Subject: Robot vacuum and mop, request for a design

Hello,

We sell floor-care products under our own brand and have them made under contract. For next year we need a round robot vacuum and mop that finds its way by lidar, for flats with hard floors, rugs and pets. We plan 200,000 a year. Processes and suppliers are up to you and the factory.

It has to drive under furniture with 105 mm of clearance, measure no more than 360 mm across without its bristles, and turn round in any gap it can enter. Empty, it should weigh under 3 kg. It should travel at 0.25 m/s or more, cross 15 mm door sills, and run for 2.5 hours in quiet mode. We want at least 15 kPa from the fan with its inlet closed, 300 ml of room for dust and 200 ml for water. It must not wet the floor while it stands still.

It must notice stairs, and stop when its front meets something with 5 N. It must not wedge itself under furniture that is slightly too low. People will lean on it: a 100 N press by hand on its highest point must do no harm.

It will use our existing dock, which gives 20 V and 1 A through two contacts, 75 mm apart between centres and 69.5 mm above the floor, and sends an infrared beacon.

Owners complain most about hair. Whatever collects hair must come out without tools, and so must the dust and the water. The battery must be replaceable at home with an ordinary screwdriver. The product has to pass IEC 60335-1 and 60335-2-2.

Please send us a layout with your reasoning and tell us plainly where it falls short.

Kind regards,
Product management, floor care

The designer's answer:

**What the floor asks for**

The robot weighs 2.55 kg dry and 2.82 kg with 270 ml of water, so the floor carries up to 27.7 N. On carpet I allow a drag of a fifth of that, 5.5 N. The hard cases are a 15 mm sill, a full tank behind the wheels and a hand on the turret. Quiet running takes about 18 W, so 2.5 hours need 45 Wh.

**Turning inside its own outline**

The wheel axle runs through the centre of the round body, so the robot turns in a circle of 329 mm, no more than it measures across. An axle 30 mm further back would swing the nose through 2 × (163 + 30) = 386 mm, and the robot could enter gaps in which it cannot turn.

With a plain bumper it still could, by up to 4 mm: it would be 323 mm wide from side to side, while the charging contacts sweep 327 mm. A hollow 3 mm rib on each end of the bumper, in line with the axle, widens it to 323 + 2 × 3 = 329 mm, 2 mm more than the contacts sweep. The ribs are ramped fore and aft, so that they slide along a door frame.

The roller sits just ahead of the centre, with the dust room behind it. The tank is at the rear, above the mop, so nothing rolls over the wet track on the way forward. Battery and main board are stacked in front, and the fan lies beside the dust room. Bin and tank are one drawer.

**Keeping the nose down**

The water lies about 130 mm behind the axle: 0.27 × 130 = 35 kg mm. A second caster at the rear would need a hole through mop and tank. I put a steel bar of 120 × 20 × 15 mm over the front caster instead. It weighs 271 g and gives back 0.271 × 120 = 32.5 kg mm. I estimate the centre of mass 6 mm ahead of the axle with a full tank. That moment is only 2.82 × 6 = 17 kg mm, so without the bar the robot would tip back.

**Wheels that climb and drop**

The tyres are 70 mm across. An 80 mm wheel would stand above the 78 mm top face. Carpet drag asks 5.5 / 2 × 0.035 = 0.096 N m of each wheel. A 370-size brushed motor with three acetal spur stages, 60:1, gives 0.1 N m continuously and 0.4 N m at peak. The first is only 4% above a guessed need, so the motor's heat on carpet must be tested. At 82 rpm the robot travels at 0.30 m/s.

At peak the last mesh carries 0.4 / 0.0154 = 26 N. With a form factor of about 0.3 that makes 26 / (3.75 × 0.7 × 0.3) = 33 MPa in the teeth, half of the 65 MPa or so at which acetal yields; fatigue from repeated peaks is to be tested. The middle of the tyre lies 10.5 mm from the middle of the nearer sintered bush, so 13.9 N bends the 4 mm steel axle with 146 N mm. A sideways scrape of 7 N at the floor adds 245 N mm, and together they make 62 MPa. The notch at its 3.5 mm end may double that; 304 yields at about 205 MPa.

The gear case is also the swing arm. It lets the wheel drop 26 mm and trips a switch at the bottom. A tension spring presses the tyre down with about 6.5 N when the arm is up, but only 2 N at full drop.

**Getting over a sill**

Nothing upright at the nose hangs below 17.6 mm. The caster fork has a 38° ramp, and brush guard and shoe have ramps of 30°, so a sill lifts these parts. The side brush's arms have no such ramp and hang to about 2 mm. Where the fork's sole, at 5.5 mm, slides onto the sill, they can still catch its edge by about 3 mm. The brush deck hinges behind the roller and can rise 7°, about 5 mm at the roller. A fixed roller would either ride clear of hard floors or bury itself in rugs.

**Roller, side brush and air**

The 39 mm roller turns at 1,300 rpm. A drag of 2.5 N at its tips needs 0.05 N m, or 6.8 W, from a 12 W motor through 8.3:1. A square socket drives one end, and a ball bearing carries the other. The side brush stands 135 mm from the centre and sweeps about 54 mm past the rim, driven by a bought 45:1 gearmotor.

Air passes a silicone bellows, rises through a flap into the dust room, and goes through foam and a pleated filter to the fan. The fan is a bought 60 W unit rated at 20 kPa. The dust room holds 159 × 62 × 47 mm less filter and riser, about 370 ml.

**Water only when asked**

A gravity drip would go on wetting the floor when the robot stops. A small pump feeds five 0.6 mm jets through a check valve that opens at 7 kPa. The full tank's head is only 0.5 kPa. The mop plate floats 1.5 mm up and down on four hooks, pressed by two springs.

**Feeling what it touches**

The bumper covers the front half. Two springs of 0.09 N/mm each, preloaded by 6.5 mm, hold it out. Head-on, its two switches trip after 2.6 mm: 2 × 0.09 × 9.1 + 0.6 N from the switches = 2.2 N.

Furniture between 78 and 95 mm high passes over the bumper and meets the turret. The turret guard therefore slides back 1.8 mm onto its own switch. Three posts under the top frame pass a press down to the main board's supports, clear of the components. Four infrared sensors watch for stairs.

**Battery, boards and leads**

Four 18650 cells give 14.4 V × 3.2 Ah = 46 Wh. Three would give 35 Wh, under two hours. The charger gives 0.8 A at up to 16.8 V, 13.4 W of the dock's 20 W.

Everything on the top frame shares one harness with one plug, a slack loop and ten clips under the deck. The wheel and brush motor leads have slack where they cross to moving parts. The tank's two hoses stay inside the drawer, and sprung contacts feed its pump.

**Making 200,000 a year**

At this volume moulds pay for nearly every plastic piece. Walls are mostly 1.6 to 2 mm, with 0.55 to 1° of draft, and the hooks have windows or slides that form their catches. Chassis and top frame are flame-rated PC-ABS and the hatch flame-rated ABS, because they enclose cells and boards. Bin and tank are PC, welded. Gears, caster and side brush hub are acetal. Tyres and roller blades are moulded onto their hubs and core. Axles and the caster's stem are headed from wire, springs coiled, contacts stamped, the weight sawn from bar, and foam, felt and cloth die cut. Motors, fan, pump, lidar, battery, filter, sensors and screws are bought.

**Building it and opening it again**

Wheel modules, brush module, top and drawer are built separately. The chassis takes caster, weight, side drive and fan, then the brush deck. The wheel modules go down over the deck's pivots and trap them. Main board, drawer, top frame, panel and bumper follow. Battery, hatch, guard, side brush and mop go in from below.

The owner opens two finger latches to take off the guard, pulls the shoe off its four snaps and swings out the roller. He pulls off the side brush, pulls out the caster and slides out the drawer. The battery is behind the hatch, under two screws, once the brush guard is off.

**Check against the brief**

- Height: met, 94.7 mm. Width: met, 329 mm over the bumper's ribs. Turning in any gap it can enter: met, since it sweeps no more than these 329 mm.
- Mass: met, 2.55 kg. Speed: met, 0.30 m/s.
- Running time: to be tested. New cells give 46 / 18 = 2.56 h, with almost nothing in hand for ageing, so it needs cells of about 3.5 Ah, 50 Wh.
- Fan: met, rated 20 kPa. Dust: met, about 370 ml. Water: met, about 270 ml.
- Dry floor at standstill: missed with a damp pad. The jets stop, but the damp pad cannot lift off the floor. A small motor must lift the mop plate when the robot stops; its stroke, room and weight behind the axle have to be worked out.
- 15 mm sill: missed from rest. Climbing from rest takes up to 13.9 N × 28.7 mm = 0.40 N m a wheel, the whole peak torque, and more grip than plain friction gives. The tread must bite the edge, or the robot needs a run-up. It needs wheel motors with more peak torque, deeper tyre lugs and soft side brush arms that fold at the edge; the gear teeth must then be recalculated and the climb tested.
- Stairs: missed in reverse, forward to be tested. No sensor looks down at the rear, so in reverse only the wheels' drop switches guard it. These trip once a wheel hangs over the edge, so two more cliff sensors must look down behind the wheels, where the mop has to make room. Whether it then stops in time with a full tank must be tested, as braking in reverse lightens the nose. Touch: met head-on at low speed, where the switches trip at 2.2 N before friction; slanting knocks are to be tested. At full speed it is missed, as the push passes 5 N: braking takes 0.30² / (2 × 9.81) = 4.6 mm even at a friction of 1, and the bumper has 1.4 mm left once the switches trip. The robot must slow down before contact, or the bumper needs a longer stroke. Wedging: to be tested.
- 100 N press: to be tested.
- Dock: contact positions met; docking by the beacon to be tested.
- Hair without tools: met for main roller, side brush and caster; missed for the drive wheels, which stay in. Wheels that pull off by hand need wider wells and a shorter roller: do you want that, or may hair be picked off in place? Dust and water without tools: met. Battery with a screwdriver: met.
- IEC 60335: to be tested.

Some weak spots stay open. With a full tank and no mop the caster carries only 27.7 × 6 / 110 = 1.5 N, and 17 / 77 = 0.22 kg of grit in the bin takes it all away. The steel bar must grow, within the 0.45 kg left under the mass limit. A wheel at full drop has little grip, so its spring needs a flatter rate. The latched drawer has about 0.6 mm of play, which the pump's sprung pins and the bellows must take up; a leak test has to show it.

**Not yet fit to back towards a stair**

The model that follows doesn't yet have the rear cliff sensors, the larger cells, the flatter wheel springs, the motor that lifts the mop or the changes for the sill, the bumper and the nose. The stairs hold up its release, since a falling robot can hurt someone, and so do the sill, the push at full speed, the light nose, the damp pad and, until you answer, the hair on the drive wheels.

design.py (build123d, millimetres) builds the pieces and their assembly, and ends with product, the parts list, where each made piece names the folder of its shop programs. Its other words: bodies: what moves as one, the first standing still; joins: how the copies of a body hold; joints: a tree, each at 0 in the pose drawn; stops: copies that meet at the end of a range; couples: gears, screws, belts and cables; followers: pushed along until they touch; rolls: how it runs on the floor; springs: their two ends; cables: drawn only; order: each copy with the way it comes from, and how far; show: about six seconds of the product at work; along: threaded on before the wire is fixed; limbs: a latch, tab or flap that bends as part of its piece; yearly: how many are made in a year; spec: the ratings, loads, sizes and flows of such a product; drives: what moves each axis. Part 1 of 5:

FILE: design.py
"""Round robot vacuum and mop with a lidar turret. +y is forward and +x the robot's right.

Shells and housings have the robot's origin, on the floor under its centre; gears, rollers and small parts have their own.
"""
import math
from functools import cache

from build123d import *


# ---- mouldings and screws
WALL, THIN, RIB = 2, 1.6, 1.4
DRAFT, SLIGHT = 1, 0.55
BIG = {"d": 2.9, "length": 9.5, "head": 5.5, "high": 2.4, "pilot": 2.3, "clear": 3.3, "boss": 5.8, "sink": 6.2}  # ST2.9 x 9.5
SMALL = {"d": 2.2, "length": 6.5, "head": 4.2, "high": 1.8, "pilot": 1.75, "clear": 2.6, "boss": 4.4, "sink": 4.7}  # ST2.2 x 6.5
HOOK_T, HOOK_W, BARB, CATCH_SLOPE, LEAD_IN = 1.3, 8, 0.75, 40, 30  # a catch with that slope lets go at a firm pull
WHEEL_WIRE, BUMPER_WIRE, LATCH_WIRE, LATCH_SPRING_D = 0.6, 0.35, 0.5, 5  # springs

# ---- body
Z_BELLY, Z_FLOOR, Z_RIM, Z_STEP, Z_DECK, Z_FRAME, Z_TOP, Z_TURRET = 10, 12, 22, 69, 74, 76, 78, 94.7
R_BODY, R_INNER, R_PANEL, R_BELLY, R_SKIRT = 162.3, 152.5, 141.5, 140, 161.3
STEP_Y, STEP_ANGLE = 2.5, 41  # the slanted steps between the narrow front and the full rear
RAMP_Y, RAMP_R, RAMP_ANGLE = -25, 133, 10.5  # the belly rises toward the front to climb thresholds
NOSE_R, NOSE_ANGLE, Z_NOSE = 158, 27, 18  # and more steeply at the nose, to above the bumper's strip
WEIGHT, WEIGHT_BORE, WEIGHT_SCREW_X, WEIGHT_SCREW_L = (120, 20, 15), 10, 36, 22  # a steel bar keeps the caster down when the tank is full
VENT_COUNT, VENT_Z, VENT_PITCH, VENT_H, VENT_Y = 9, 30, 4, 1.8, (-88, -34)
FRAME_SCREW_R, FRAME_SCREW_ANGLES, Z_FRAME_SCREW = 145.5, (12, 68.3, 111.7, 168), 48
REAR_SCREWS, Z_REAR_SCREW = [(s * x, y) for s in (1, -1) for x, y in ((139, -52), (116, -94))], 38
PANEL_HOOKS = [(s * x, y) for s in (1, -1) for x, y in ((58, 112), (76, 22), (146, -28), (97, -116))]
Z_PANEL_CATCH = 68
KEY_Y, KEY_L, KEY_W, KEY_PITCH = 111, 46, 17, 23
CLIFF_R, CLIFF_ANGLES, CLIFF_L, CLIFF_W, Z_CLIFF = 145.3, (27, 75, 105, 153), 21, 9.6, 29.5
EYE_Y, EYE_Z, EYE_SCREWS, Z_EYE_EAR = 149, 53, [(29, 143), (-29, 143)], 60  # obstacle sensor
# the top harness: where its loop comes up, its lanes under the deck, and the clips that hold it there
LOOP, FRONT_LANE, RIGHT_LANE, LEFT_LANE, CROSS_LANE, DOCK_LANE, CLIP_L, CLIP_W, Z_CLIP = (-97, 90), 128.5, 98, -68, -16, -8, 5, 8, 68.4
CLIPS = [((-82, LOOP[1]), 0), ((-32, FRONT_LANE), 0), ((32, FRONT_LANE), 180), ((70, RIGHT_LANE), 0), ((LEFT_LANE, 40), 90), ((LEFT_LANE, 12), 270), ((-40, CROSS_LANE), 0),
         *[((DOCK_LANE, -52 - 33 * k), 90 + 180 * k) for k in range(3)]]

# ---- bumper
R_BUMPER, BUMPER_WALL, Z_BUMPER, R_LIP, Z_LIP, BUMPER_GAP, BUMPER_TRAVEL = 161.7, 2.5, 21.6, 147, 73, 10, 4
WINDOW_L, WINDOW_H, WINDOW_Z = 63, 23, 53
RUB_ANGLE, Z_RUB, R_RUB = 7, 30, 162.6
STRIP_END_Y = -3.7
END_RIB = 3  # ribs in line with the axle make the bumper wider than the circle that the charging contacts sweep
STRIP_R, Z_STRIP, STRIP_SCREW_R, STRIP_SCREW_ANGLES = 147.5, 17.6, 155.7, (4.5, 49.5, 90, 130.5, 175.5)
Z_STRIP_BOSS, Z_LINER, LINER_ANGLE = 28.5, 37, 2.8
BUMPER_SPRING_X, BUMPER_SPRING_Y, BUMPER_SPRING_Z, BUMPER_SPRING_L, BUMPER_SPRING_D = 70, 119.6, 27, 19.5, 5.8
BUMPER_STOP_X, SWITCH_ANGLES, SWITCH_R = 34, (38, 142), 149.3  # a switch trips when the wall has come 1.6 nearer
SWITCH_STOP, SWITCH_STOP_ANGLES = 2.5, (34, 146)  # ribs meet the frame before a switch is at the end of its stroke
BUMPER_SWAY, BUMPER_PEG, BUMPER_PEG_D = 2.5, (148, 19), 3  # it gives sideways too, and two pegs on slants of 45 degrees centre it again
SWITCH_L, SWITCH_H, SWITCH_T, SWITCH_PITCH, PLUNGER, SWITCH_TRAVEL, SWITCH_PRESS = 13.3, 6.5, 5.3, 8.3, 2.2, 2, 1.5  # long-stroke microswitch; it trips at 0.8

# ---- lidar
LIDAR_Y, OPENING_D, GUARD_D, CAP_D, GUARD_WALL, POST_W, POST_ANGLES, Z_SLOT, SLOT_CORNER = 46, 76, 71, 69, 2.1, 5, (90, 210, 330), (77.5, 86), 2
TRAY_D, Z_TRAY, Z_LIDAR, HEAD_D = 96, 72.4, 66, 60
GUARD_SCREW_R, GUARD_SCREW_ANGLES, LIDAR_SCREW_R, LIDAR_SCREW_ANGLES = 41.5, (30, 150, 270), 43, (90, 200, 340)
TURRET_TRAVEL, EAR_R, Z_SHOULDER, FINGER, FINGER_W = 1.8, 3.7, 74.2, (9.8, -38), 5  # the guard slides back onto a switch
TURRET_SPRING, TURRET_SPRING_L, TURRET_SPRING_D, TURRET_WIRE = (-9, -45), 8.5, 3, 0.3
LIDAR_MOTOR_R, LIDAR_MOTOR_ANGLE, HEAD_PULLEY_D, MOTOR_PULLEY_D, BELT_D, Z_BELT = 50, 235, 54, 8, 1.2, 68.3

# ---- drive wheels
WHEEL_X, WHEEL_D, TYRE_W, TREAD_BLOCKS, TREAD_H, SIPES, RIM_D = 107, 70, 20.6, 18, 2, 3, 61
AXLE_D, AXLE_END_D, HUB_SEAT = 4, 3.5, 11  # the axle's knurled end is thinner than its bushes
AXLE = (0, WHEEL_D / 2)
PIVOT, PIVOT_D, PIVOT_L, X_PIVOT_PIN, X_PIVOT_HUB, ARM_DROP, ARM_ANGLE = (45, 28), 4, 35, 98.6, 104, 34, 16
WHEEL_STAGES = ((44, 13, 0.7), (58, 12, 0.5), (44, 12, 0.5))  # wheel, pinion, module, from the axle on: 60 to 1
SHIFT, BACKLASH, GEAR_PIN_D, WHEEL_FACE, GEAR_WEB = 0.3, 0.1, 2, 3.6, 1.7
X_ARM, X_ARM_IN, X_ARM_JOINT, X_ARM_OUT, ARM_R, ARM_NOSE_R = 118, 119.5, 128.3, 129.8, 18.3, 14.5
X_HOUSING, X_HOUSING_JOINT, X_HOUSING_OUT, Y_HOUSING, Z_HOUSING = 92, 132, 134, (-43, 52), 73.5
WELL_OPENING = ((93.8, -41, 2), (124, -41, 2), (124, -19, 3), (131.8, -19, 2), (131.8, 43, 2), (93.8, 43, 2))
HOUSING_SCREWS = [((-44.4, 42), 0), ((-40, 70.4), -45), ((61.7, 34.7), 121)]  # each with the way to its wall
MODULE_SCREWS, Z_MODULE_EAR = [(118, -47.5), (138.5, -32), (138.5, 42)], 30
SPRING_HOOK, SPRING_POST, SPRING_X, SPRING_PEG_D, WHEEL_SPRING_D = (29, 64.3), (-37, 50), 124, 3, 6.5
STOP_PEG, STOP_PEG_D = (24, 49), 4
BUSH_D, BUSH_L, BUSH_PRESS, X_BUSHES, X_GEAR_PIN, X_ROLLER_BUSH = 7, 4, 0.04, (115.5, 124.85), 118.3, 82.25
MOTOR_SCREW_L, MOTOR_THREAD, X_MOTOR_SEAT, X_BRUSH_SEAT = 4, 2.8, 120.2, 75  # the screws enter the cans by 2 at most
WHEEL_MOTOR = {"d": 24.4, "length": 31, "boss": 6.4, "shaft": 2, "reach": 6, "flat": 4.3, "pitch": 17, "screw": 3}  # 370 size

# ---- caster and side brush
CASTER_Y, CASTER_TRAIL, CASTER_D, CASTER_W, SOCKET_D, FORK_D, STEM_D, CASTER_PIN_D = 120, 10, 24, 22, 49, 44, 5, 3
Z_FORK_WAIST, Z_FORK_ROOF, Z_SOCKET, Z_STEM_BOSS, GROOVE_D, GROOVE_W, RING_D, RING_WIRE = 19, 25, 32.3, 42, 4, 0.8, 5.8, 0.6
Z_FORK, Z_FORK_KNEE, FORK_NOSE_R, FORK_RAMP, ROLLER_ROOM = 5.5, 12.5, 16, 38, 26
SIDE_BRUSH, SIDE_BRUSH_TURN, SIDE_HUB_D, DISH_R, Z_DISH, Z_HUB_WAIST = (98, 93), -20, 26, 44, 16, 9
TUFT_ROOT, TUFT_TIP, TUFT_SLOPE, TUFT_D, TUFT_DEPTH, SIDE_SQUARE = (20, 16.4), (82, 0), 9, 2.2, 5, 4
SIDE_MOTOR, SIDE_SCREWS, Z_SIDE_DRIVE = (83, 100), [(104, 76), (67, 109)], 24

# ---- main brush
ROLLER, ROLLER_D, CORE_D, ROLLER_X, ROLLER_TWIST, TUFT_COUNT = (5, 19.5), 39, 21, (-76, 67.5), 80, 41
MOUTH_X, MOUTH_Y, MOUTH_CORNER = (-77, 68.6), (-6.5, 22), 12
SHOE_X, SHOE_Y, Z_SHOE, Z_SHOE_TOP = (-81.5, 74.5), (-22.5, 28.5), 3.6, 5.1
SHOE_HOOKS = [(-50, SHOE_Y[1], 90), (42, SHOE_Y[1], 90), (-60, SHOE_Y[0], -90), (52, SHOE_Y[0], -90)]
SCRAPER_SCREWS, FELT_X, SCRAPER_T, COLLAR_D = [(-72 + 46 * k, -19.3) for k in range(4)], (-53, 47), 1.4, 3.7
GUARD_X, GUARD_Y, Z_GUARD, Z_GUARD_SEAT, TONGUE_X = 91.6, 33.2, 5.5, 10.7, 62
SILL_ANGLE, SHOE_NOSE, GUARD_NOSE = 30, (SHOE_Y[1], 9), (GUARD_Y, 10.1)  # ramps lead a sill from the belly under guard and shoe
LATCH_X, LATCH_W, LATCH_Y, LATCH_T, LATCH_TAB_W, LATCH_TAB_L, FINGER_Y, Z_HOOD, Z_LATCH, Z_LATCH_CATCH = 67, 18, 37.5, 1.2, 13, 7, 48, 22, 24, 12.3
DECK_X, DECK_PIVOT, DECK_STUB_D, DECK_SINK, DECK_FLOAT, CHAMBER_R = (-80.5, 73), (-37, Z_RIM), 4, 1, 7, 20
DECK_SCREWS = [(ROLLER[0] + s * 24.7, Z_RIM) for s in (1, -1)]
DUCT_X, DUCT_Z, DUCT_L, DUCT_H, DUCT_Y, NECK, INLET = -4, 31, 64, 20, -39, 3.6, 3.7
BRUSH_STAGES, BRUSH_ANGLE = ((31, 15, 0.6), (30, 15, 0.6), (30, 15, 0.6)), 125  # 8.3 to 1
X_CASE_IN, X_CASE_JOINT, X_CASE_OUT, CASE_R, CASE_NOSE_R, BRUSH_FACE, BRUSH_STEP = 74.6, 86.1, 87.7, 12, 14, 3.3, 3.7
PEG_SQUARE, END_CAP_W, X_END_CAP = 6, 13, -79.4
BRUSH_MOTOR = {"d": 27.7, "length": 38, "boss": 10, "shaft": 2.3, "reach": 12.8, "flat": 3.7, "pitch": 16, "screw": 2.5}  # 385 size

# ---- battery, boards, fan, speaker
HATCH_X, HATCH_Y, Z_HATCH, HATCH_SCREWS, HATCH_HOOKS = (-30, 56), (36, 110), 12.4, [(43.5, 41), (-17.5, 41)], [((42, 110), 90), ((-30, 99), 180)]
HATCH_LIP_W, HATCH_LIP_T = 12, 1.2
Z_HATCH_CATCH, HATCH_SLOPE, PACK_PLAY = 22, 30, 0.5
POCKET_X, POCKET_Y, Z_POCKET, PACK, PACK_L, PACK_W, Z_PACK, Z_PLUG = (-26, 52), (47, 89), 51.5, (15.5, 68), 70, 37, 13.45, 17.5
MAIN_X, MAIN_Y, Z_MAIN, BOARD_T = (-66, 70), (42, 112), 55.5, 1.6
BOARD_R, BOARD_HOLE = 2, 2.7
MAIN_SCREWS = [(x, y) for x in (-24, 50) for y in (49, 87)]
MAIN_PROPS = [(-61, 56), (-58, 104), (32, 100)]
TRAY_POSTS = [(MAIN_SCREWS[1], SMALL["high"]), (MAIN_SCREWS[2], SMALL["high"]), (MAIN_PROPS[0], 0)]  # a load on the turret goes down through these, each with what it clears above the board
FLOOR_RIB_X, FLOOR_RIB_Y, REAR_RIB_Y, Z_FLOOR_RIB = (-58, -88, -112), (56, 80, 104), (-86,), 23.5
# the main board's sockets: the edge that each faces (degrees from +x), its place along it, and the height of its mouth
SOCKETS = {
    "fan": (270, -46.5, 4.4), "left drop": (270, -60.2, 2.2), "brush": (270, 30, 2.8), "pump": (270, 41, 2.2), "speaker": (270, 57.2, 2.2), "right drop": (270, 65, 2.2),
    "battery": (180, 68, 4.4), "left wheel": (180, 86, 2.8), "left cliff": (180, 102, 2.2), "right wheel": (0, 74, 2.8), "right cliff": (0, 90, 2.2), "side brush": (0, 102, 2.8),
    "front left cliff": (90, -54, 2.2), "top": (90, 2, 2.6), "front right cliff": (90, 54, 2.2),
}
KEY_BOARD, KEY_SCREW_X, Z_KEY_BOARD = (66, 18), 28.5, 66.9
DOCK_BOARD, DOCK_BOARD_Y, DOCK_SCREW_X, DOCK_PAD_X, DOCK_EYE_X, Z_DOCK_BOARD = (66, 18), -138, 28.5, 25, 18, 67.3
FAN, FAN_X, FAN_D, FAN_INLET_D, MOUNT_D, CRADLE_X = (-71, 42), -82, 50, 26, 54, (-86, -96)
SPEAKER, SPEAKER_SCREWS, Z_SPEAKER = (112, -71), [(95, -71), (129, -71)], 28

# ---- bin, tank and mop
BIN_WING_X, BIN_Y, SHOULDER_Y, Z_BIN, Z_BIN_RIM, BIN_WALL, BIN_DRAFT, R_BIN = 117.5, -43.5, -108.5, 12.1, 62, 2, 0.7, 162
BIN_LEFT, BIN_RIGHT, BIN_LEAD_IN, RISER_L, RISER_Y, Z_RISER, FLAP_T = 75, 88, 1.5, 73, -58.5, 46, 0.9  # the fan lies beside the dust room, and dirt enters over a riser
BIN_SIDES = ((1, BIN_RIGHT), (-1, BIN_LEFT))
Z_BAY, BAY_Y, PUMP_WALL_X, Z_PUMP, Z_HOSE = 65.5, -103.5, 60, 15.2, 59.4
LID_Y, LID_CATCH_Y, Z_LID_CATCH, Z_TAB_END, TAB_W, TAB_T, TAB_LIP = -109, -98, 51, 49, 14, 1.4, 3
PUMP, PUMP_D, STRAINER, STRAINER_D, FILL, FILL_D, CONTACT, DRAIN = (76.5, -119.6), 16, (40, -127), 12, (24, -129), 16, (102, 54), (66, -128)
DRIP, VALVE_D, VALVE_L, CHANNEL_W, CHANNEL_H, JET_D, DRIP_STRIP_T = (89.5, -115), 5.6, 14, 4.4, 1.9, 0.6, 1.2  # a closed channel under the tank feeds five jets alike
LID_PIVOT, LID_HINGE_X, RIVET_D, LUG_R, GASKET_T, Z_LID, FILTER_X, Z_FILTER = (-40, Z_BIN_RIM), 46, 2, 3.1, 2, 63.35, (-71, -52), 61.4
FILTER_Y, FILTER_SEAL_T, FILTER_FOLDS, FOAM_T = (SHOULDER_Y + 1.6, BIN_Y - BIN_WALL - 0.8), 3, 46, 4
GRIP_X, GRIP_Y, Z_GRIP, BIN_LATCH_X, BIN_LATCH_Y, Z_SHELF, LATCH_TRAVEL, TONGUE_T = 30, -145, 26, 16, -150, 50, 3, 3.4
TONGUE_Y, TONGUE_PLAY, LATCH_GAP, LATCH_RIB_T, PAD_REACH = BIN_LATCH_Y - 0.6, 0.1, 0.35, 2.2, 1.7  # the latched bin has less play than the pump's pins and the bellows take up
REAR_WINDOW_X, Z_REAR_WINDOW, CHARGE_X, CHARGE_Z, CHARGE_L, CHARGE_H, CHARGE_T, CHARGE_BEND, CHARGE_LEG, CHARGE_TILT = 56, 73.5, 37.5, 69.5, 19, 4, 0.4, 1.2, 8, 10
MOP_X, MOP_Y, MOP_R, Z_MOP, MOP_NOTCH, PAD_T, PAD_SEAM_Y = 137, -42, 161, 4, (34, -144), 3, -94
MOP_HOOKS, Z_MOP_CATCH, MOP_BARB = [(s * x, y) for s in (1, -1) for x, y in ((118, -58), (108, -98))], 18.5, 1
MOP_FLOAT, MOP_PLAY, MOP_SPRING, MOP_SPRING_L, MOP_SPRING_D, MOP_WIRE = 1.5, 0.2, (116, -82), 14, 5, 0.35  # it floats up and down, pressed by two springs
MOP_SENSOR, MAGNET_D, MAGNET_H = (102, -52), 6, 3
DRIP_HOLES, MOP_GATE, TAPE_Y = [(x, DRIP[1]) for x in (-72, -36, 0, 36, 72)], (0, -80), (-58, -128)

SIDE, REAR = Plane.YZ, Plane.XZ  # sketches in (y, z), raised along x; sketches in (x, z), raised along -y


# ---------------------------------------------------------------- places
def sin(angle):
    return math.sin(math.radians(angle))


def cos(angle):
    return math.cos(math.radians(angle))


def tan(angle):
    return math.tan(math.radians(angle))


def polar(r, angle, about=(0, 0)):
    return about[0] + r * cos(angle), about[1] + r * sin(angle)


def swung(point, about, angle):
    u, v = point[0] - about[0], point[1] - about[1]
    return about[0] + u * cos(angle) - v * sin(angle), about[1] + u * sin(angle) + v * cos(angle)


def bearing(a, b):
    return math.degrees(math.atan2(b[1] - a[1], b[0] - a[0]))


def both(points):
    return [(s * x, y) for s in (1, -1) for x, y in points]


def train(start, angle, stages):
    """Centre and tooth angle of each shaft of a straight gear train, from its output to its motor."""
    shafts = [(start, 0)]
    for wheel, pinion, module in stages:
        centre, turn = shafts[-1]
        shafts.append((polar(module * (wheel + pinion) / 2, angle, centre), angle + 180 - (180 - (angle - turn) * wheel) / pinion))
    return shafts


WHEEL_TRAIN, BRUSH_TRAIN = train(AXLE, ARM_ANGLE, WHEEL_STAGES), train(ROLLER, BRUSH_ANGLE, BRUSH_STAGES)
ARM_MOTOR, DECK_MOTOR = WHEEL_TRAIN[3][0], BRUSH_TRAIN[3][0]
ARM_SCREWS = [polar(ARM_R + 1, 135, AXLE), polar(18.6, ARM_ANGLE - 90, polar(12, ARM_ANGLE, AXLE)), polar(16.6, ARM_ANGLE + 90, polar(42.6, ARM_ANGLE, AXLE))]
ARM_MOTOR_SCREWS = [polar(WHEEL_MOTOR["pitch"] / 2, ARM_ANGLE + a, ARM_MOTOR) for a in (90, -90)]
DECK_MOTOR_SCREWS = [polar(BRUSH_MOTOR["pitch"] / 2, BRUSH_ANGLE + a, DECK_MOTOR) for a in (90, -90)]
CASE_SCREWS = [polar(13, 20, ROLLER), polar(14.4, BRUSH_ANGLE + 90, BRUSH_TRAIN[1][0]), polar(CASE_NOSE_R + 1, 30, DECK_MOTOR)]
PEG_DOWN = swung(STOP_PEG, PIVOT, ARM_DROP)
DROP_SWITCH = (PEG_DOWN[0], PEG_DOWN[1] - STOP_PEG_D / 2 + SWITCH_PRESS - PLUNGER - SWITCH_H)
Z_GROOVE, MOUNT_STEP = Z_STEM_BOSS - 0.3, CRADLE_X[0] + 0.95 - FAN_X
LIDAR = (0, LIDAR_Y)
LIDAR_MOTOR = polar(LIDAR_MOTOR_R, LIDAR_MOTOR_ANGLE, LIDAR)
GUARD_SCREWS = [polar(GUARD_SCREW_R, a, LIDAR) for a in GUARD_SCREW_ANGLES]
LIDAR_SCREWS = [polar(LIDAR_SCREW_R, a, LIDAR) for a in LIDAR_SCREW_ANGLES]
FRAME_SCREWS = [polar(FRAME_SCREW_R, a) for a in FRAME_SCREW_ANGLES]
STRIP_SCREWS = [polar(STRIP_SCREW_R, a) for a in STRIP_SCREW_ANGLES]
KEY_SCREWS, DOCK_SCREWS = both([(KEY_SCREW_X, KEY_Y)]), both([(DOCK_SCREW_X, DOCK_BOARD_Y)])
MOUTH_MID, Z_COLLAR = sum(ROLLER_X) / 2, Z_SHOE - SCRAPER_T + 0.2
SHOE_RISE = (Z_SHOE_TOP - Z_SHOE) / cos(SILL_ANGLE)
DECK_STOP = swung((GUARD_Y - 2, Z_RIM + 1), DECK_PIVOT, DECK_FLOAT)
SPRING_EYE = (SPRING_PEG_D + WHEEL_WIRE) / 2 + 0.02  # from the end of a hook to the peg in it
WHEEL_SPRING_L = math.dist(SPRING_HOOK, SPRING_POST) + 2 * SPRING_EYE
LATCH_SPRING, LATCH_SPRING_L = (0, BIN_LATCH_Y - 4.3), Z_SHELF - 1.8 - Z_GRIP - BIN_WALL
MAIN_MID, MAIN_BOARD = (sum(MAIN_X) / 2, sum(MAIN_Y) / 2), (MAIN_X[1] - MAIN_X[0], MAIN_Y[1] - MAIN_Y[0])
Z_WEIGHT, WEIGHT_SCREWS = Z_SOCKET + WALL, both([(WEIGHT_SCREW_X, CASTER_Y)])
Z_MOP_RIM, Z_MOP_HOOK, Z_MOP_SPRING = Z_BELLY - MOP_FLOAT, Z_MOP_CATCH + MOP_FLOAT - MOP_PLAY * tan(CATCH_SLOPE), Z_MOP + WALL
TURRET_SWITCH = (FINGER[0], LIDAR_Y + FINGER[1] - 0.1 - PLUNGER - SWITCH_H, Z_TRAY - WALL - SWITCH_T / 2)
TURRET_SEAT = (TURRET_SPRING[0], LIDAR_Y + TURRET_SPRING[1], Z_TRAY + TURRET_SPRING_D / 2 + 0.05)


# ---------------------------------------------------------------- sketches
def rounded(sketch, *corners):
    """The sketch with the corner nearest to each (x, y, radius) rounded."""
    face = sketch.faces()[0]
    for x, y, r in corners:
        face = face.fillet_2d(r, [face.vertices().sort_by_distance((x, y, 0))[0]])
    return face


def outline(*corners):
    """A polygon; a third number rounds that corner."""
    face = Face(Wire.make_polygon([c[:2] for c in corners]))
    return rounded(face if face.normal_at().Z > 0 else -face, *(c for c in corners if len(c) > 2 and c[2]))


def rect(x0, x1, y0, y1, r=0):
    return outline((x0, y0, r), (x1, y0, r), (x1, y1, r), (x0, y1, r))


def box(width, depth, at=(0, 0), r=0):
    return rect(at[0] - width / 2, at[0] + width / 2, at[1] - depth / 2, at[1] + depth / 2, r)


def disc(d, at=(0, 0)):
    return Face(Wire.make_circle(d / 2, Plane((*at, 0))))


def discs(d, points):
    return [disc(d, p) for p in points]


def link(a, ra, b, rb):
    """Two circles and the tangents between them."""
    way, spread = bearing(a, b), math.degrees(math.acos((ra - rb) / math.dist(a, b)))
    nose = [polar(rb, way + t, b) for t in (-spread, 0, spread)]
    tail = [polar(ra, way + t, a) for t in (spread, 180, -spread)]
    return Face(Wire([Edge.make_three_point_arc(*nose), Edge.make_line(nose[2], tail[0]), Edge.make_three_point_arc(*tail), Edge.make_line(tail[2], nose[0])]))


def oval(length, width, at=(0, 0)):
    return link((at[0] - (length - width) / 2, at[1]), width / 2, (at[0] + (length - width) / 2, at[1]), width / 2)


def sector(r0, r1, a0, a1, at=(0, 0)):
    outer, inner = [polar(r1, a, at) for a in (a0, (a0 + a1) / 2, a1)], [polar(r0, a, at) for a in (a1, (a0 + a1) / 2, a0)]
    return Face(Wire([Edge.make_three_point_arc(*outer), Edge.make_line(outer[2], inner[0]), Edge.make_three_point_arc(*inner), Edge.make_line(inner[2], outer[0])]))


def radial(sketch, angle, at=(0, 0)):
    return Pos(*at) * Rot(0, 0, angle) * sketch


def teeth(count, module, shift=0):
    """A spur gear of 20 degrees pressure angle, with a tooth on +x."""
    # each flank is one arc through three points of the involute
    pitch = count * module / 2
    base, root, tip = pitch * cos(20), pitch - (1.25 - shift) * module, pitch + (1 + shift) * module
    involute = lambda r: math.sqrt((r / base) ** 2 - 1) - math.acos(base / r)
    half = lambda r: math.degrees((module * (math.pi / 2 + 2 * shift * tan(20)) - BACKLASH) / (2 * pitch) + involute(pitch) - involute(max(r, base)))
    flank, edges = (root, (max(root, base) + tip) / 2 - 0.15 * module, tip), []
    for k in range(count):
        turn = 360 * k / count
        rise, fall = [polar(r, turn - half(r)) for r in flank], [polar(r, turn + half(r)) for r in flank[::-1]]
        edges += [Edge.make_three_point_arc(*rise), Edge.make_line(rise[2], fall[0]), Edge.make_three_point_arc(*fall), Edge.make_line(fall[2], polar(root, turn + 360 / count - half(root)))]
    return Face(Wire(edges))


# ---------------------------------------------------------------- features
def prism(sketches, z0, z1, draft=0, on=Plane.XY):
    """The sketches raised from z0 to z1, narrowing by the draft (widening, if it is negative)."""
    base, way, solids = on.offset(z0), on.z_dir * (z1 - z0), []
    for sketch in sketches if isinstance(sketches, list) else [sketches]:
        for face in sketch.faces():
            solid = Solid.extrude(base * face, way)
            walls = [f for f in solid.faces() if abs(f.normal_at().dot(on.z_dir)) < 0.5]
            solids.append(solid.draft(walls, Plane(base.origin, z_dir=way), draft) if draft else solid)
    return solids


def turned(*profile, at=(0, 0), on=Plane.XY):
    """A profile of (radius, height) turned about an upright axis."""
    return on * Pos(*at) * Solid.revolve(Plane.XZ * outline(*profile), 360, Axis.Z)


def pad(sketches, z0, z1, draft=0, on=Plane.XY):
    add(prism(sketches, z0, z1, draft, on))


def pocket(sketches, z0, z1, draft=0, on=Plane.XY):
    add(prism(sketches, z0, z1, draft, on), mode=Mode.SUBTRACT)


def cut(solids):
    add(solids, mode=Mode.SUBTRACT)


def within(solids, bound):
    return [s for solid in solids for s in (solid & bound).solids()]


def pilots(points, screw, top, floor, on=Plane.XY):
    """Core holes for thread-forming screws."""
    pocket(discs(screw["pilot"], points), top, floor, SLIGHT, on)


def bosses(points, screw, top, foot, floor=None, on=Plane.XY):
    pad(discs(screw["boss"], points), top, foot, -SLIGHT, on)
    pilots(points, screw, top, foot if floor is None else floor, on)


def press_seat(d, tight, at, mouth, floor, on=SIDE):
    """A seat so much under the size of what is pressed in, with a lead-in and a shoulder."""
    pocket(disc(d - tight, at), mouth, floor, on=on)
    pocket(disc(d + 0.6, at), mouth, mouth + math.copysign(1.4, floor - mouth), 15, on)


def barb_tip(root, catch, slope, reach=BARB):
    return catch + math.copysign(reach * tan(slope), catch - root)


def hook(at, angle, root, catch, slope=0, thick=HOOK_T, reach=BARB):
    """A snap hook that stands on z = root; its barb points along the angle and catches at z = catch."""
    up, tip = math.copysign(1, catch - root), barb_tip(root, catch, slope, reach)
    end = tip + up * (0.5 + (reach + 0.5) / tan(LEAD_IN))
    stem = prism(rect(-thick, 0, -HOOK_W / 2, HOOK_W / 2), root, end + up * 0.1, SLIGHT)[0]
    barb = prism(outline((-0.5, catch - up * 0.5 * tan(slope)), (reach, tip), (reach, tip + up * 0.5), (-0.5, end)), 0.5 - HOOK_W / 2, HOOK_W / 2 - 0.5, on=REAR)[0]
    return radial(stem + barb, angle, at)


def under_ramp(nose, rise=0):
    """All that lies under a ramp across the robot, which passes so far above its nose (y, z)."""
    low, high = (polar(r, SILL_ANGLE, (nose[0], nose[1] + rise)) for r in (-30, 6))
    return prism(outline(low, high, (high[0], low[1])), -X_HOUSING, X_HOUSING, on=SIDE)[0]


def other_hand(piece):
    with BuildPart() as left:
        add(piece)
        mirror(about=Plane.YZ, mode=Mode.REPLACE)
    return left.part


# ---------------------------------------------------------------- chassis
def behind_steps(y):
    """All that lies behind the two slanted steps, which start from y at the panel's edge."""
    reach = 40
    return outline(*[(s * x, v) for s in (1, -1) for x, v in ((R_PANEL - 10, y + 10 * tan(STEP_ANGLE)), (R_PANEL + reach, y - reach * tan(STEP_ANGLE)), (R_PANEL + reach, -200))[::s]])


def plan(front, rear, inset=0):
    """The body's outline: narrow under the bumper, full behind it."""
    sketch = disc(2 * (front - inset)) + (disc(2 * (rear - inset)) & behind_steps(STEP_Y - 0.4 - inset / cos(STEP_ANGLE)))
    return rounded(sketch, *[(s * front, STEP_Y, 6 + inset) for s in (1, -1)], *[(s * rear, -14, 3.5 - inset) for s in (1, -1)])


def skirt(inset=0, z=Z_BELLY):
    """The rounded lower edge of the rear half."""
    foot = 149 + (z - Z_BELLY) / tan(38) - inset / 3
    return turned((0, z + inset), (foot, z + inset, 20 - inset), (foot + 70 / tan(38), z + inset + 70), (0, z + inset + 70))


@cache
def belly(inset=0):
    z = Z_BELLY + inset - 0.2
    knee = z + (NOSE_R - RAMP_R) * tan(RAMP_ANGLE)
    ramp = turned((0, z), (RAMP_R, z, 150), (NOSE_R, knee, 15), (NOSE_R + 40, knee + 40 * tan(NOSE_ANGLE)), (NOSE_R + 40, 40), (0, 40), at=(0, RAMP_Y))
    return (prism(plan(R_BELLY, R_SKIRT, inset), Z_RIM, 8, DRAFT)[0] & skirt(inset) & ramp).solids()[0]


def dish(rise=0):
    """The hollow in which the side brush turns."""
    return turned((0, 5), (DISH_R + 2 + rise, 5), (DISH_R + 2 + rise, Z_BELLY - 1.2 + rise * 0.7), (DISH_R - 13 + rise / 4, Z_DISH + rise, 18 + rise), (0, Z_DISH + rise), at=SIDE_BRUSH)


def hatch_outline(grow=0):
    return rect(HATCH_X[0] - grow, HATCH_X[1] + grow, HATCH_Y[0] - grow, HATCH_Y[1] + grow, 3 + grow)


def hatch_lip(grow=0):
    """A nail lifts the hatch by this, once the brush guard is off."""
    middle, half = sum(HATCH_X) / 2, HATCH_LIP_W / 2 + grow
    return rect(middle - half, middle + half, GUARD_Y + 0.4 - grow, HATCH_Y[0] + 0.5)


def cliff_places():
    return [Pos(*polar(CLIFF_R, a)) * Rot(0, 0, a + 90) for a in CLIFF_ANGLES]


def standing(sketches, top, draft=SLIGHT):
    """Walls, ribs and posts that grow out of the chassis floor."""
    return within(prism(sketches, top, Z_BELLY, -draft), headroom())


@cache
def headroom():
    return (belly(1) + prism(disc(2 * R_BODY), Z_RIM - 0.5, Z_TOP)[0]).solids()[0]


@cache
def make_chassis():
    caster = (0, CASTER_Y)
    with BuildPart() as chassis:
        # the tray, with a flat rim under the bumper
        add(belly())
        pad(disc(2 * R_INNER) & rect(-R_BODY, R_BODY, -12, R_BODY), Z_RIM, Z_RIM - WALL, DRAFT)
        pad(disc(33, SIDE_BRUSH), Z_RIM, Z_DISH, DRAFT)
        cut(belly(WALL))
        add(within([dish(WALL)], belly(1)))
        pocket(disc(29, SIDE_BRUSH), Z_RIM, Z_DISH + WALL, DRAFT)
        cut(dish())
        pocket(disc(30, SIDE_BRUSH) - disc(27.6, SIDE_BRUSH), Z_DISH, Z_DISH + 0.6)
        pocket(disc(5.6, SIDE_BRUSH), Z_DISH, Z_RIM)
        pocket(rect(-R_BODY, R_BODY, -R_BODY, SHOULDER_Y + 0.5), 0, Z_RIM)
        # wheel wells, the walls of the bin bay and the fan cradle
        well = rect(X_HOUSING, X_HOUSING_OUT, *Y_HOUSING, 2) - rect(X_HOUSING + THIN, X_HOUSING_JOINT, Y_HOUSING[0] + THIN, Y_HOUSING[1] - THIN, 1)
        add(standing([well, well.mirror(Plane.YZ)], Z_RIM))
        for side, half in BIN_SIDES:
            wall, rail = half + 1, half - bin_face(Z_FLOOR + 3.5) + 0.15
            bay = ((wall, BIN_Y + 0.5), (wall, BAY_Y - RIB), (BIN_WING_X, BAY_Y - RIB), (BIN_WING_X, BAY_Y), (wall + RIB, BAY_Y), (wall + RIB, BIN_Y + 0.5))
            guide = ((rail, BIN_Y + 0.5), (rail, BAY_Y + 9), (wall, BAY_Y - 1), (wall + 0.5, BAY_Y - 1), (wall + 0.5, BIN_Y + 0.5))  # one rail from end to end, with a lead-in
            add(standing(outline(*[(side * x, y) for x, y in bay]), Z_BIN_RIM - 2))
            pocket(box(7, TAB_W + 6, (side * (half + 2), LID_CATCH_Y)), Z_TAB_END - TAB_LIP - 1.5, Z_BIN_RIM, -SLIGHT)
            pad(outline(*[(side * x, y) for x, y in guide]), Z_FLOOR - 0.5, Z_FLOOR + 3.5)
        add(standing(rect(-X_HOUSING + 1, X_HOUSING - 1, BIN_Y + 0.4, BIN_Y + 2), 48))
        add(standing([rect(x - RIB / 2, x + RIB / 2, BAY_Y - RIB / 2, BIN_Y - 3.5) for x in CRADLE_X], FAN[1] - 6))
        pocket(disc(MOUNT_D - 0.4, FAN), CRADLE_X[0] + 3, CRADLE_X[1] - 3, on=SIDE)
        pocket(link(FAN, 18.5, (FAN[0], FAN[1] + 30), 20), -BIN_LEFT, -BIN_LEFT - 4, on=SIDE)
        pocket(duct(-NECK), -BIN_Y - 4, -BIN_Y + 1, on=REAR)
        pocket(rect(CONTACT[0] - 6, CONTACT[0] + 6, BAY_Y - 3, BAY_Y + 1), CONTACT[1] - 3, Z_BIN_RIM, -SLIGHT)
        pad([box(RIB, 1.6, (x, BIN_Y - (Z_BIN_RIM - Z_FLOOR - 3) * tan(BIN_DRAFT) + 0.85)) for x in (-60, 60)], Z_FLOOR, Z_FLOOR + 3)
        add(standing(rect(-56, 56, GUARD_Y - 1.2, GUARD_Y + 0.4), swung((GUARD_Y + 0.4, Z_RIM - 1), DECK_PIVOT, -DECK_SINK)[1]))
        add(standing(floor_ribs(), Z_FLOOR_RIB))
        # battery pocket and hatch seat
        add(within(prism(hatch_outline(WALL), Z_HATCH + WALL, Z_BELLY, -DRAFT), belly(1)))
        pad(rect(POCKET_X[0] - WALL, POCKET_X[1] + WALL, POCKET_Y[0] - WALL, POCKET_Y[1] + WALL, 5), Z_HATCH, Z_POCKET + WALL, SLIGHT)
        pad(discs(BIG["sink"] + 5.6, HATCH_SCREWS), Z_HATCH, Z_HATCH + 3.6, DRAFT)
        pad(discs(BIG["boss"], HATCH_SCREWS), Z_HATCH + 11.4, Z_HATCH, -SLIGHT)
        pad([radial(box(RIB, HOOK_W + 2, (0.1 + RIB / 2, 0)), a, p) for p, a in HATCH_HOOKS], Z_HATCH_CATCH, Z_HATCH + 1, -SLIGHT)
        # caster socket
        add(standing(disc(SOCKET_D + 2 * WALL - 0.6, caster), Z_SOCKET + WALL))
        pad(disc(SOCKET_D + 2 * WALL - 0.6, caster) & rect(-20, 20, R_BELLY - 3, R_BODY), Z_RIM - 1, Z_NOSE, DRAFT)
        pad(disc(9, caster), Z_STEM_BOSS, Z_SOCKET, -DRAFT)
        pocket(disc(SOCKET_D, caster), Z_BELLY - 1, Z_SOCKET, SLIGHT)
        pocket(disc(STEM_D + 0.25, caster), Z_SOCKET, Z_STEM_BOSS)
        pocket(disc(RING_D + 0.3, caster), Z_SOCKET, Z_SOCKET + 0.9, 30)  # two cones close the grip ring, going in and coming out
        pocket(disc(RING_D + 0.3, caster), Z_STEM_BOSS, Z_STEM_BOSS - 0.5, 45)
        pocket(hatch_outline(0.3), Z_BELLY - 1, Z_HATCH, DRAFT)
        pocket(hatch_lip(0.3), Z_BELLY - 1, Z_BELLY + HATCH_LIP_T + 0.05)
        pocket(rect(*POCKET_X, *POCKET_Y, 3), Z_HATCH, Z_POCKET, SLIGHT)
        pad(battery_ribs(), Z_POCKET, Z_RIM, SLIGHT)
        pocket(discs(BIG["sink"] + 3, HATCH_SCREWS), Z_HATCH, Z_HATCH + 1.8)
        pilots(HATCH_SCREWS, BIG, Z_HATCH + 1.8, Z_HATCH + 11.4)
        pocket([radial(box(2.6, HOOK_W + 0.6, (-1.25, 0)), a, p) for p, a in HATCH_HOOKS], Z_HATCH, Z_HATCH + 3)
        pocket(lead_gap(), Z_HATCH, Z_PLUG + 3.2, 3)
        # posts for the frame, the wheel modules, the board, the side brush drive, the speaker and the counterweight
        pad(discs(BIG["sink"] + 2.6, FRAME_SCREWS), Z_RIM - 1, Z_FRAME_SCREW, SLIGHT)
        pocket(discs(BIG["sink"] + 0.2, FRAME_SCREWS), Z_RIM - WALL, Z_FRAME_SCREW - WALL, SLIGHT)
        pocket(discs(BIG["clear"], FRAME_SCREWS), Z_FRAME_SCREW - WALL, Z_FRAME_SCREW)
        for points, screw, top, floor in ((REAR_SCREWS, BIG, Z_REAR_SCREW, 18), (both(MODULE_SCREWS[:2]), BIG, Z_MODULE_EAR, 14), (both(MODULE_SCREWS[2:]), BIG, Z_MODULE_EAR, 21.5),
                                          (SIDE_SCREWS, SMALL, Z_SIDE_DRIVE, 17.5), (SPEAKER_SCREWS, SMALL, Z_SPEAKER, 14), (WEIGHT_SCREWS, BIG, Z_WEIGHT, 17)):
            add([post - dish() for post in standing(discs(screw["boss"], points), top)])
            pilots(points, screw, top, floor)
        pad(discs(SMALL["boss"], MAIN_SCREWS), Z_MAIN, Z_POCKET, -SLIGHT)
        pad(discs(SMALL["boss"], MAIN_SCREWS), Z_POCKET, Z_POCKET - 2.7, DRAFT)
        pilots(MAIN_SCREWS, SMALL, Z_MAIN, Z_POCKET - 1.7)
        add([post - prism(hatch_outline(0.3), 0, Z_HATCH + 1)[0] for post in standing([box(6, 1.1, p) + box(1.1, 6, p) for p in MAIN_PROPS], Z_MAIN)])
        # flared cradles for the bumper springs; ribs for the mop's hooks and towers for its springs
        for x in (BUMPER_SPRING_X, -BUMPER_SPRING_X):
            cradle = outline(*[(x + s * u, BUMPER_SPRING_Y + v) for s in (1, -1) for u, v in ((4.5, -1.5), (6.3, 8), (5, 8), (3.4, -0.05))[::s]])
            add([wall - dish() for wall in standing(cradle, BUMPER_SPRING_Z + 6) + standing(box(1.2, 9, (x, BUMPER_SPRING_Y + 3.5)), BUMPER_SPRING_Z - BUMPER_SPRING_D / 2)])
        pad([box(RIB, HOOK_W + 2, (x + math.copysign(MOP_PLAY + RIB / 2, x), y)) for x, y in MOP_HOOKS], Z_FLOOR - 0.5, Z_MOP_CATCH, SLIGHT)
        add(standing(discs(MOP_SPRING_D + 3.4, both([MOP_SPRING])), Z_MOP_SPRING + MOP_SPRING_L + RIB))
        cut(spring_towers())
        # hoods that close the finger recesses of the brush guard's latches
        add(within(prism(finger_hoods(RIB), Z_HOOD + RIB, Z_FLOOR - 0.5, -SLIGHT), before_latches()))
        pocket(finger_hoods(), Z_FLOOR - 0.6, Z_HOOD, SLIGHT)
        # openings
        pocket([box(2.8, HOOK_W + 0.6, (x - math.copysign(1.4 - MOP_PLAY, x), y)) for x, y in MOP_HOOKS], Z_BELLY - 1, Z_FLOOR + 1)
        pocket([outline(*WELL_OPENING), outline(*WELL_OPENING).mirror(Plane.YZ)], Z_BELLY - 1, Z_RIM)
        pocket(guard_seat(), Z_BELLY - 1, Z_GUARD_SEAT)
        pocket([rect(THIN - GUARD_X, GUARD_X - THIN, THIN - GUARD_Y, GUARD_Y - THIN, 2), *[finger_hole(x) for x in (LATCH_X, -LATCH_X)]], Z_BELLY - 1, Z_FLOOR + 3)
        pocket([place * box(CLIFF_L, CLIFF_W, r=4) for place in cliff_places()], Z_RIM - WALL, Z_RIM)
        pocket([box(7.4 + 2 * BUMPER_SWAY, 7.4 + BUMPER_TRAVEL, (x, y - BUMPER_TRAVEL / 2), 3.7) for x, y in STRIP_SCREWS] + [peg_notch(1), peg_notch(-1)], Z_RIM - WALL, Z_RIM)
        pocket([box(7.4, 8, (x, BUMPER_SPRING_Y + BUMPER_SPRING_L - BUMPER_TRAVEL + 2.4)) for x in (BUMPER_SPRING_X, -BUMPER_SPRING_X)], Z_RIM, Z_RIM - 0.8)
        pocket(disc(DECK_STUB_D + 0.3, (DECK_PIVOT[0], DECK_PIVOT[1] + 0.1)), -X_HOUSING - 3, X_HOUSING + 3, on=SIDE)
    return chassis.part


def spring_towers(grow=0):
    """The rooms of the mop's springs, with a lead-in."""
    r, top = MOP_SPRING_D / 2 + 0.3 + grow, Z_MOP_SPRING + MOP_SPRING_L + grow
    return [turned((0, Z_BELLY - 1), (r + 1.8, Z_BELLY - 1), (r + 0.1, Z_BELLY + 1), (r, top), (0, top), at=p) for p in both([MOP_SPRING])]


def guard_seat():
    return box(2 * GUARD_X + 0.4, 2 * GUARD_Y + 0.4, r=3.2)


def finger_hole(x):
    """The opening for a guard's latch and the fingertip that works it; two lugs in it take the barbs."""
    lugs = [rect(x + s * (LATCH_TAB_W / 2 + 0.3), x + s * LATCH_W, LATCH_Y + 0.3, LATCH_Y + 2.3) for s in (1, -1)]
    return rect(x - LATCH_W / 2 - 0.3, x + LATCH_W / 2 + 0.3, GUARD_Y - 5, FINGER_Y, 2) - lugs


def finger_hoods(wall=0):
    """The plan of the hoods, inside or with their wall; they are open toward the latch."""
    half, start, end = LATCH_W / 2 + 0.35 + wall, LATCH_Y + 2.4, FINGER_Y + 0.05 + wall
    return [outline((x - half, start), (x + half, start), (x + half, end, 2 + wall), (x - half, end, 2 + wall)) for x in (LATCH_X, -LATCH_X)]


def before_latches():
    """The room in front of the latches; its back leans, where the halves of the mould meet."""
    back, top = LATCH_Y + 2.6, Z_HOOD + 3
    return prism(outline((back, Z_BELLY), (FINGER_Y + 5, Z_BELLY), (FINGER_Y + 5, top), (back + (top - Z_BELLY) * tan(4), top)), -X_HOUSING, X_HOUSING, on=SIDE)[0]


def peg_notch(side):
    """The notch in the rim in which a peg of the bumper rests: a knock from that side drives it in and back along the slant."""
    (x, y), r = BUMPER_PEG, BUMPER_PEG_D / 2 + 0.05
    inner, foot = x - r - BUMPER_SWAY - 0.2, y - r - BUMPER_TRAVEL - 0.3
    corners = ((R_BODY, y + r), (x - r * tan(22.5), y + r), (inner, y + r - (x - r * tan(22.5) - inner)), (inner, foot), (R_BODY, foot))
    return outline(*[(side * u, v) for u, v in corners])


def battery_ribs():
    """Ribs that centre the pack in its pocket; its foam pads hold it."""
    (x, y), long, wide = PACK, PACK_L / 2 + PACK_PLAY, PACK_W / 2 + PACK_PLAY
    ribs = [rect(x + u - 0.9, x + u + 0.9, *sorted((y + s * wide, wall + s))) for s, wall in zip((-1, 1), POCKET_Y) for u in (-20, 20)]
    return ribs + [rect(*sorted((x + s * long, wall + s)), y + v - 0.9, y + v + 0.9) for s, wall in zip((-1, 1), POCKET_X) for v in (-9, 9)]

def floor_ribs():
    front = [rect(x - 0.6, x + 0.6, FLOOR_RIB_Y[0], R_BODY) for x in FLOOR_RIB_X] + [rect(-R_BODY, HATCH_X[0] - 1.5, y - 0.6, y + 0.6) for y in FLOOR_RIB_Y]
    rear = [rect(BIN_RIGHT + 1.5, R_BODY, y - 0.6, y + 0.6) for y in REAR_RIB_Y]
    return [rib & disc(2 * R_BELLY - 2.6) for rib in front] + [rib & disc(2 * R_INNER + 8) for rib in rear]


def lead_gap():
    """The window in the battery's pocket that holds its socket."""
    return rect(POCKET_X[0] - 3.6, POCKET_X[0] + 2, PACK[1] - 6.3, PACK[1] + 6.3)


@cache
def make_hatch():
    with BuildPart() as hatch:
        sketch = hatch_outline() - disc(SOCKET_D + 0.4, (0, CASTER_Y))
        add(within(prism(sketch, Z_HATCH, Z_BELLY - 1), belly()))
        pad(sketch, Z_HATCH, Z_HATCH - 1.2)  # where the belly rises, it keeps its wall
        pad(discs(BIG["sink"] + 2.6, HATCH_SCREWS), Z_HATCH, Z_HATCH + 1.8)
        pocket(discs(BIG["sink"], HATCH_SCREWS), Z_BELLY, Z_HATCH + 0.3)
        pocket(discs(BIG["clear"], HATCH_SCREWS), Z_HATCH, Z_HATCH + 2)
        pocket(rect(HATCH_X[0] + 3.5, HATCH_X[1] - 3.5, 46.5, 91, 2), Z_BELLY, Z_BELLY + 0.5)  # seat of the rating label
        pad(hatch_lip(), Z_BELLY, Z_BELLY + HATCH_LIP_T)
        add([hook(p, a, Z_HATCH, Z_HATCH_CATCH + 0.03, HATCH_SLOPE) for p, a in HATCH_HOOKS])
    return hatch.part


@cache
def make_counterweight():
    with BuildPart() as bar:
        pad(box(*WEIGHT[:2]), 0, WEIGHT[2])
        pocket([disc(WEIGHT_BORE), *discs(BIG["clear"], both([(WEIGHT_SCREW_X, 0)]))], 0, WEIGHT[2])
    return bar.part


@cache
def make_battery_pad():
    with BuildPart() as foam:
        pad(box(56, 24, r=2), 0, 1.5)
    return foam.part


# ---------------------------------------------------------------- top frame, panel, turret
def frame_body(inset=0):
    rear, front = prism(plan(R_PANEL, R_BODY, inset), Z_RIM, Z_FRAME - inset, SLIGHT)[0], prism(disc(2 * (R_INNER - inset)), Z_RIM, Z_STEP - inset, SLIGHT)[0]
    return rear + front


def frame_notches():
    """Openings in the frame's wall, all open below: bin, rear window, obstacle sensor, switches, springs and the bumper's bosses."""
    far = R_BODY + 2
    notches = [(rect(-BIN_WING_X - 1.2, BIN_WING_X + 1.2, -far, SHOULDER_Y + 0.5), Z_BAY), (rect(-REAR_WINDOW_X - 0.8, REAR_WINDOW_X + 0.8, -far, -140), Z_REAR_WINDOW), (rect(-26, 26, 144, far), Z_EYE_EAR + 2)]
    notches += [(radial(rect(146, far, -7.4, 7.4), a), Z_STEP - WALL) for a in SWITCH_ANGLES]
    notches += [(box(7.4 + 2 * BUMPER_SWAY, 16, (s * BUMPER_SPRING_X, 134)), BUMPER_SPRING_Z + BUMPER_SPRING_D / 2 + 3.3) for s in (1, -1)]
    notches += [(box(7.4 + 2 * BUMPER_SWAY, 14, (x, y - 2)), Z_STRIP_BOSS + 3) for x, y in STRIP_SCREWS if abs(x) > 1]
    return [prism(sketch, Z_RIM - 1, top, SLIGHT)[0] for sketch, top in notches]


def vents(side):
    return prism([rect(*VENT_Y, VENT_Z + k * VENT_PITCH, VENT_Z + k * VENT_PITCH + VENT_H, 0.6) for k in range(VENT_COUNT)], side * 130, side * (R_BODY + 2), on=SIDE)


def clip_windows():
    """The openings in the deck through which the cable clips' feet are formed."""
    return prism([radial(box(CLIP_L + 0.6, CLIP_W), a, p) for p, a in CLIPS], Z_FRAME, Z_CLIP, SLIGHT)


def switch_place(angle):
    """A bumper switch lies under the frame's step, its plunger outward."""
    return Plane((*polar(SWITCH_R, angle), Z_STEP - WALL - SWITCH_T / 2), x_dir=(-sin(angle), cos(angle), 0), z_dir=(cos(angle), sin(angle), 0)).location


@cache
def make_top_frame():
    with BuildPart() as frame:
        add(frame_body())
        cut(frame_body(WALL))
        cut(frame_notches() + vents(1) + vents(-1))
        pad(sector(R_LIP + 1.75, R_INNER - 0.7, 62, 118), Z_STEP, Z_STEP + 1.8)  # keeps the bumper's lip
        # the lidar's tray with its posts, and the key pad's seat
        pad(disc(TRAY_D + 2 * WALL, LIDAR), Z_DECK, Z_TRAY - WALL, 5)
        for at, clear in TRAY_POSTS:
            pad(disc(3.8, at), Z_MAIN + BOARD_T + clear + 0.2, Z_DECK, -SLIGHT)
        pocket(disc(TRAY_D, LIDAR), Z_FRAME, Z_TRAY, 5)
        pocket(disc(HEAD_D + 4, LIDAR), Z_TRAY, Z_TRAY - WALL)
        bosses(LIDAR_SCREWS, SMALL, Z_LIDAR, Z_TRAY - WALL, Z_TRAY - 0.9)
        pad(discs(SMALL["boss"], GUARD_SCREWS), Z_LIDAR + 0.5, Z_TRAY - WALL, -SLIGHT)
        pad(discs(SMALL["boss"], GUARD_SCREWS), Z_TRAY, Z_SHOULDER)  # the guard's screws seat on these, and leave its ears free
        pilots(GUARD_SCREWS, SMALL, Z_SHOULDER, Z_LIDAR + 0.5)
        x, y, _ = TURRET_SEAT
        pad(rect(x - 2.9, x + 2.9, y - 3, y + 5.5) - rect(x - 1.75, x + 1.75, y, y + 6), Z_TRAY, Z_TRAY + TURRET_SPRING_D)
        pocket(rect(FINGER[0] - FINGER_W / 2 - 0.4, FINGER[0] + FINGER_W / 2 + 0.4, LIDAR_Y + FINGER[1] - TURRET_TRAVEL - 0.3, LIDAR_Y + FINGER[1] + WALL + 0.3), Z_TRAY, Z_TRAY - WALL)
        pad([disc(1.95, (TURRET_SWITCH[0] + v * SWITCH_PITCH / 2, TURRET_SWITCH[1] + 1.5)) for v in (1, -1)], Z_TRAY - WALL, Z_TRAY - WALL - 3)
        pocket(oval(KEY_L + 6.4, KEY_W + 6.4, (0, KEY_Y)), Z_FRAME, Z_FRAME - 0.9)
        pocket(oval(KEY_L - 1, KEY_W - 1, (0, KEY_Y)), Z_FRAME, Z_DECK)
        # bosses, pegs and ribs under the deck
        bosses(KEY_SCREWS, SMALL, Z_KEY_BOARD + BOARD_T, Z_DECK, Z_DECK + 0.5)
        bosses(DOCK_SCREWS, SMALL, Z_DOCK_BOARD + BOARD_T, Z_DECK, Z_DECK + 0.6)
        bosses(EYE_SCREWS, SMALL, Z_EYE_EAR, Z_STEP - WALL)
        bosses(FRAME_SCREWS, BIG, Z_FRAME_SCREW, Z_STEP - WALL)
        pad([radial(disc(1.95, (SWITCH_R + 1.5, v * SWITCH_PITCH / 2)), a) for a in SWITCH_ANGLES for v in (1, -1)], Z_STEP - WALL, Z_STEP - WALL - 3)
        pad(discs(BIG["sink"] + 2.6, REAR_SCREWS), Z_REAR_SCREW, Z_DECK, -SLIGHT)
        pocket(discs(BIG["sink"] - 0.2, REAR_SCREWS), Z_REAR_SCREW + WALL, Z_FRAME, -SLIGHT)
        pocket(discs(BIG["clear"], REAR_SCREWS), Z_REAR_SCREW, Z_REAR_SCREW + WALL)
        pad([rect(x - RIB / 2, x + RIB / 2, -124, -50) for x in (-66, -22, 22, 66)], Z_DECK, Z_BAY, SLIGHT)
        pad(box(24, LATCH_RIB_T, (0, TONGUE_Y - TONGUE_T - LATCH_GAP - LATCH_RIB_T / 2)), Z_DECK, Z_BAY, SLIGHT)
        add([rib - prism(disc(MOUNT_D - 0.4, FAN), FAN_X, FAN_X - 20, on=SIDE)[0] for rib in prism([box(RIB + 0.4, 44, (x, FAN[0])) for x in CRADLE_X], Z_DECK, FAN[1] + 14, SLIGHT)])
        pad([box(RIB, HOOK_W + 2, (x + math.copysign(0.05 + RIB / 2, x), y)) for x, y in PANEL_HOOKS], Z_DECK, Z_PANEL_CATCH + 0.03, SLIGHT)
        pocket([box(2.4, HOOK_W + 0.6, (x - math.copysign(1.15, x), y)) for x, y in PANEL_HOOKS], Z_FRAME, Z_DECK)
        # cable clips, open to either side in turn
        pad([radial(box(CLIP_L, 1.7, (0, CLIP_W / 2 + 0.55)), a, p) for p, a in CLIPS], Z_DECK, Z_CLIP - 1.2, SLIGHT)
        pad([radial(box(CLIP_L - 0.4, CLIP_W - 0.4, (0, 0.2)), a, p) for p, a in CLIPS], Z_CLIP, Z_CLIP - 1.2)
        cut(clip_windows())
    return frame.part


@cache
def make_top_panel():
    with BuildPart() as panel:
        pad(plan(R_PANEL, R_BODY, (Z_FRAME - Z_RIM) * tan(SLIGHT)), Z_FRAME, Z_TOP, DRAFT)
        pocket([disc(OPENING_D, LIDAR), oval(KEY_L, KEY_W, (0, KEY_Y))], Z_TOP, Z_FRAME, DRAFT)
        fillet(panel.faces().sort_by(Axis.Z)[-1].edges(), 0.5)
        add([hook(p, 0 if p[0] > 0 else 180, Z_FRAME, Z_PANEL_CATCH, CATCH_SLOPE, 1.2) for p in PANEL_HOOKS])
    return panel.part


@cache
def make_key_pad():
    with BuildPart() as keys:
        pad(oval(KEY_L + 6, KEY_W + 6), -1, 0)
        pad(oval(KEY_L - 0.3, KEY_W - 0.3), 0, Z_TOP - Z_FRAME, DRAFT)
        pocket(oval(KEY_L - 3, KEY_W - 3), -1, 0.6, DRAFT)
        pad(discs(3.5, both([(KEY_PITCH / 2, 0)])), 0.6, Z_KEY_BOARD + BOARD_T + 5.25 - Z_FRAME, DRAFT)  # plungers
    return keys.part


def turret_windows():
    """The rooms between the posts, with round corners."""
    beside = lambda angle, side: Rot(0, 0, angle) * prism(rect(side * POST_W / 2, side * GUARD_D, *Z_SLOT, SLOT_CORNER), -GUARD_D / 2, GUARD_D, on=SIDE)[0]
    return [(beside(angle, 1) & beside(angle + 120, -1)).solids()[0] for angle in POST_ANGLES]


def guard_room():
    foot, cap, ceiling = GUARD_D / 2, CAP_D / 2, Z_TURRET - 2.7
    return turned((0, Z_TRAY), (foot - 1.3, Z_TRAY), (foot - GUARD_WALL, Z_SLOT[0] - 1.5), (cap - GUARD_WALL, ceiling, 0.8), (0, ceiling))


@cache
def make_turret_guard():
    top, foot, cap, skirt_r = Z_TURRET - 0.3, GUARD_D / 2, CAP_D / 2, OPENING_D / 2 - TURRET_TRAVEL - 0.25
    screws, (x, y) = [polar(GUARD_SCREW_R, a) for a in GUARD_SCREW_ANGLES], FINGER
    slots = lambda r: [link((u, v + 0.12), r, (u, v + TURRET_TRAVEL - 0.12), r) for u, v in screws]
    with BuildPart() as guard:
        add(turned((0, top - 0.8), (cap - 0.9, top - 0.8), (cap - 0.9, top), (cap, top, 0.4), (foot, Z_SLOT[0] - 0.5), (skirt_r - 0.05, Z_SLOT[0] - 0.5), (skirt_r, Z_TRAY), (0, Z_TRAY)))
        # slotted ears, the spring's seat and the finger that presses the switch
        pad(slots(EAR_R + 0.12) + [radial(rect(foot - 2, GUARD_SCREW_R, -3.2, 3.2), a) for a in GUARD_SCREW_ANGLES], Z_TRAY, Z_TRAY + THIN)
        pocket(slots(SMALL["boss"] / 2 + 0.15), Z_TRAY, Z_TRAY + THIN)
        pad(box(4, 4, (TURRET_SPRING[0], TURRET_SPRING[1] + TURRET_SPRING_L + 2)), Z_TRAY, Z_TRAY + TURRET_SPRING_D)
        pad(rect(x - FINGER_W / 2, x + FINGER_W / 2, y, y + 6), Z_TRAY, Z_TRAY + WALL)
        pad(rect(x - FINGER_W / 2, x + FINGER_W / 2, y, y + WALL), Z_TRAY, TURRET_SWITCH[2] - 1.4, SLIGHT)
        cut(guard_room())
        cut(turret_windows())
    return guard.part
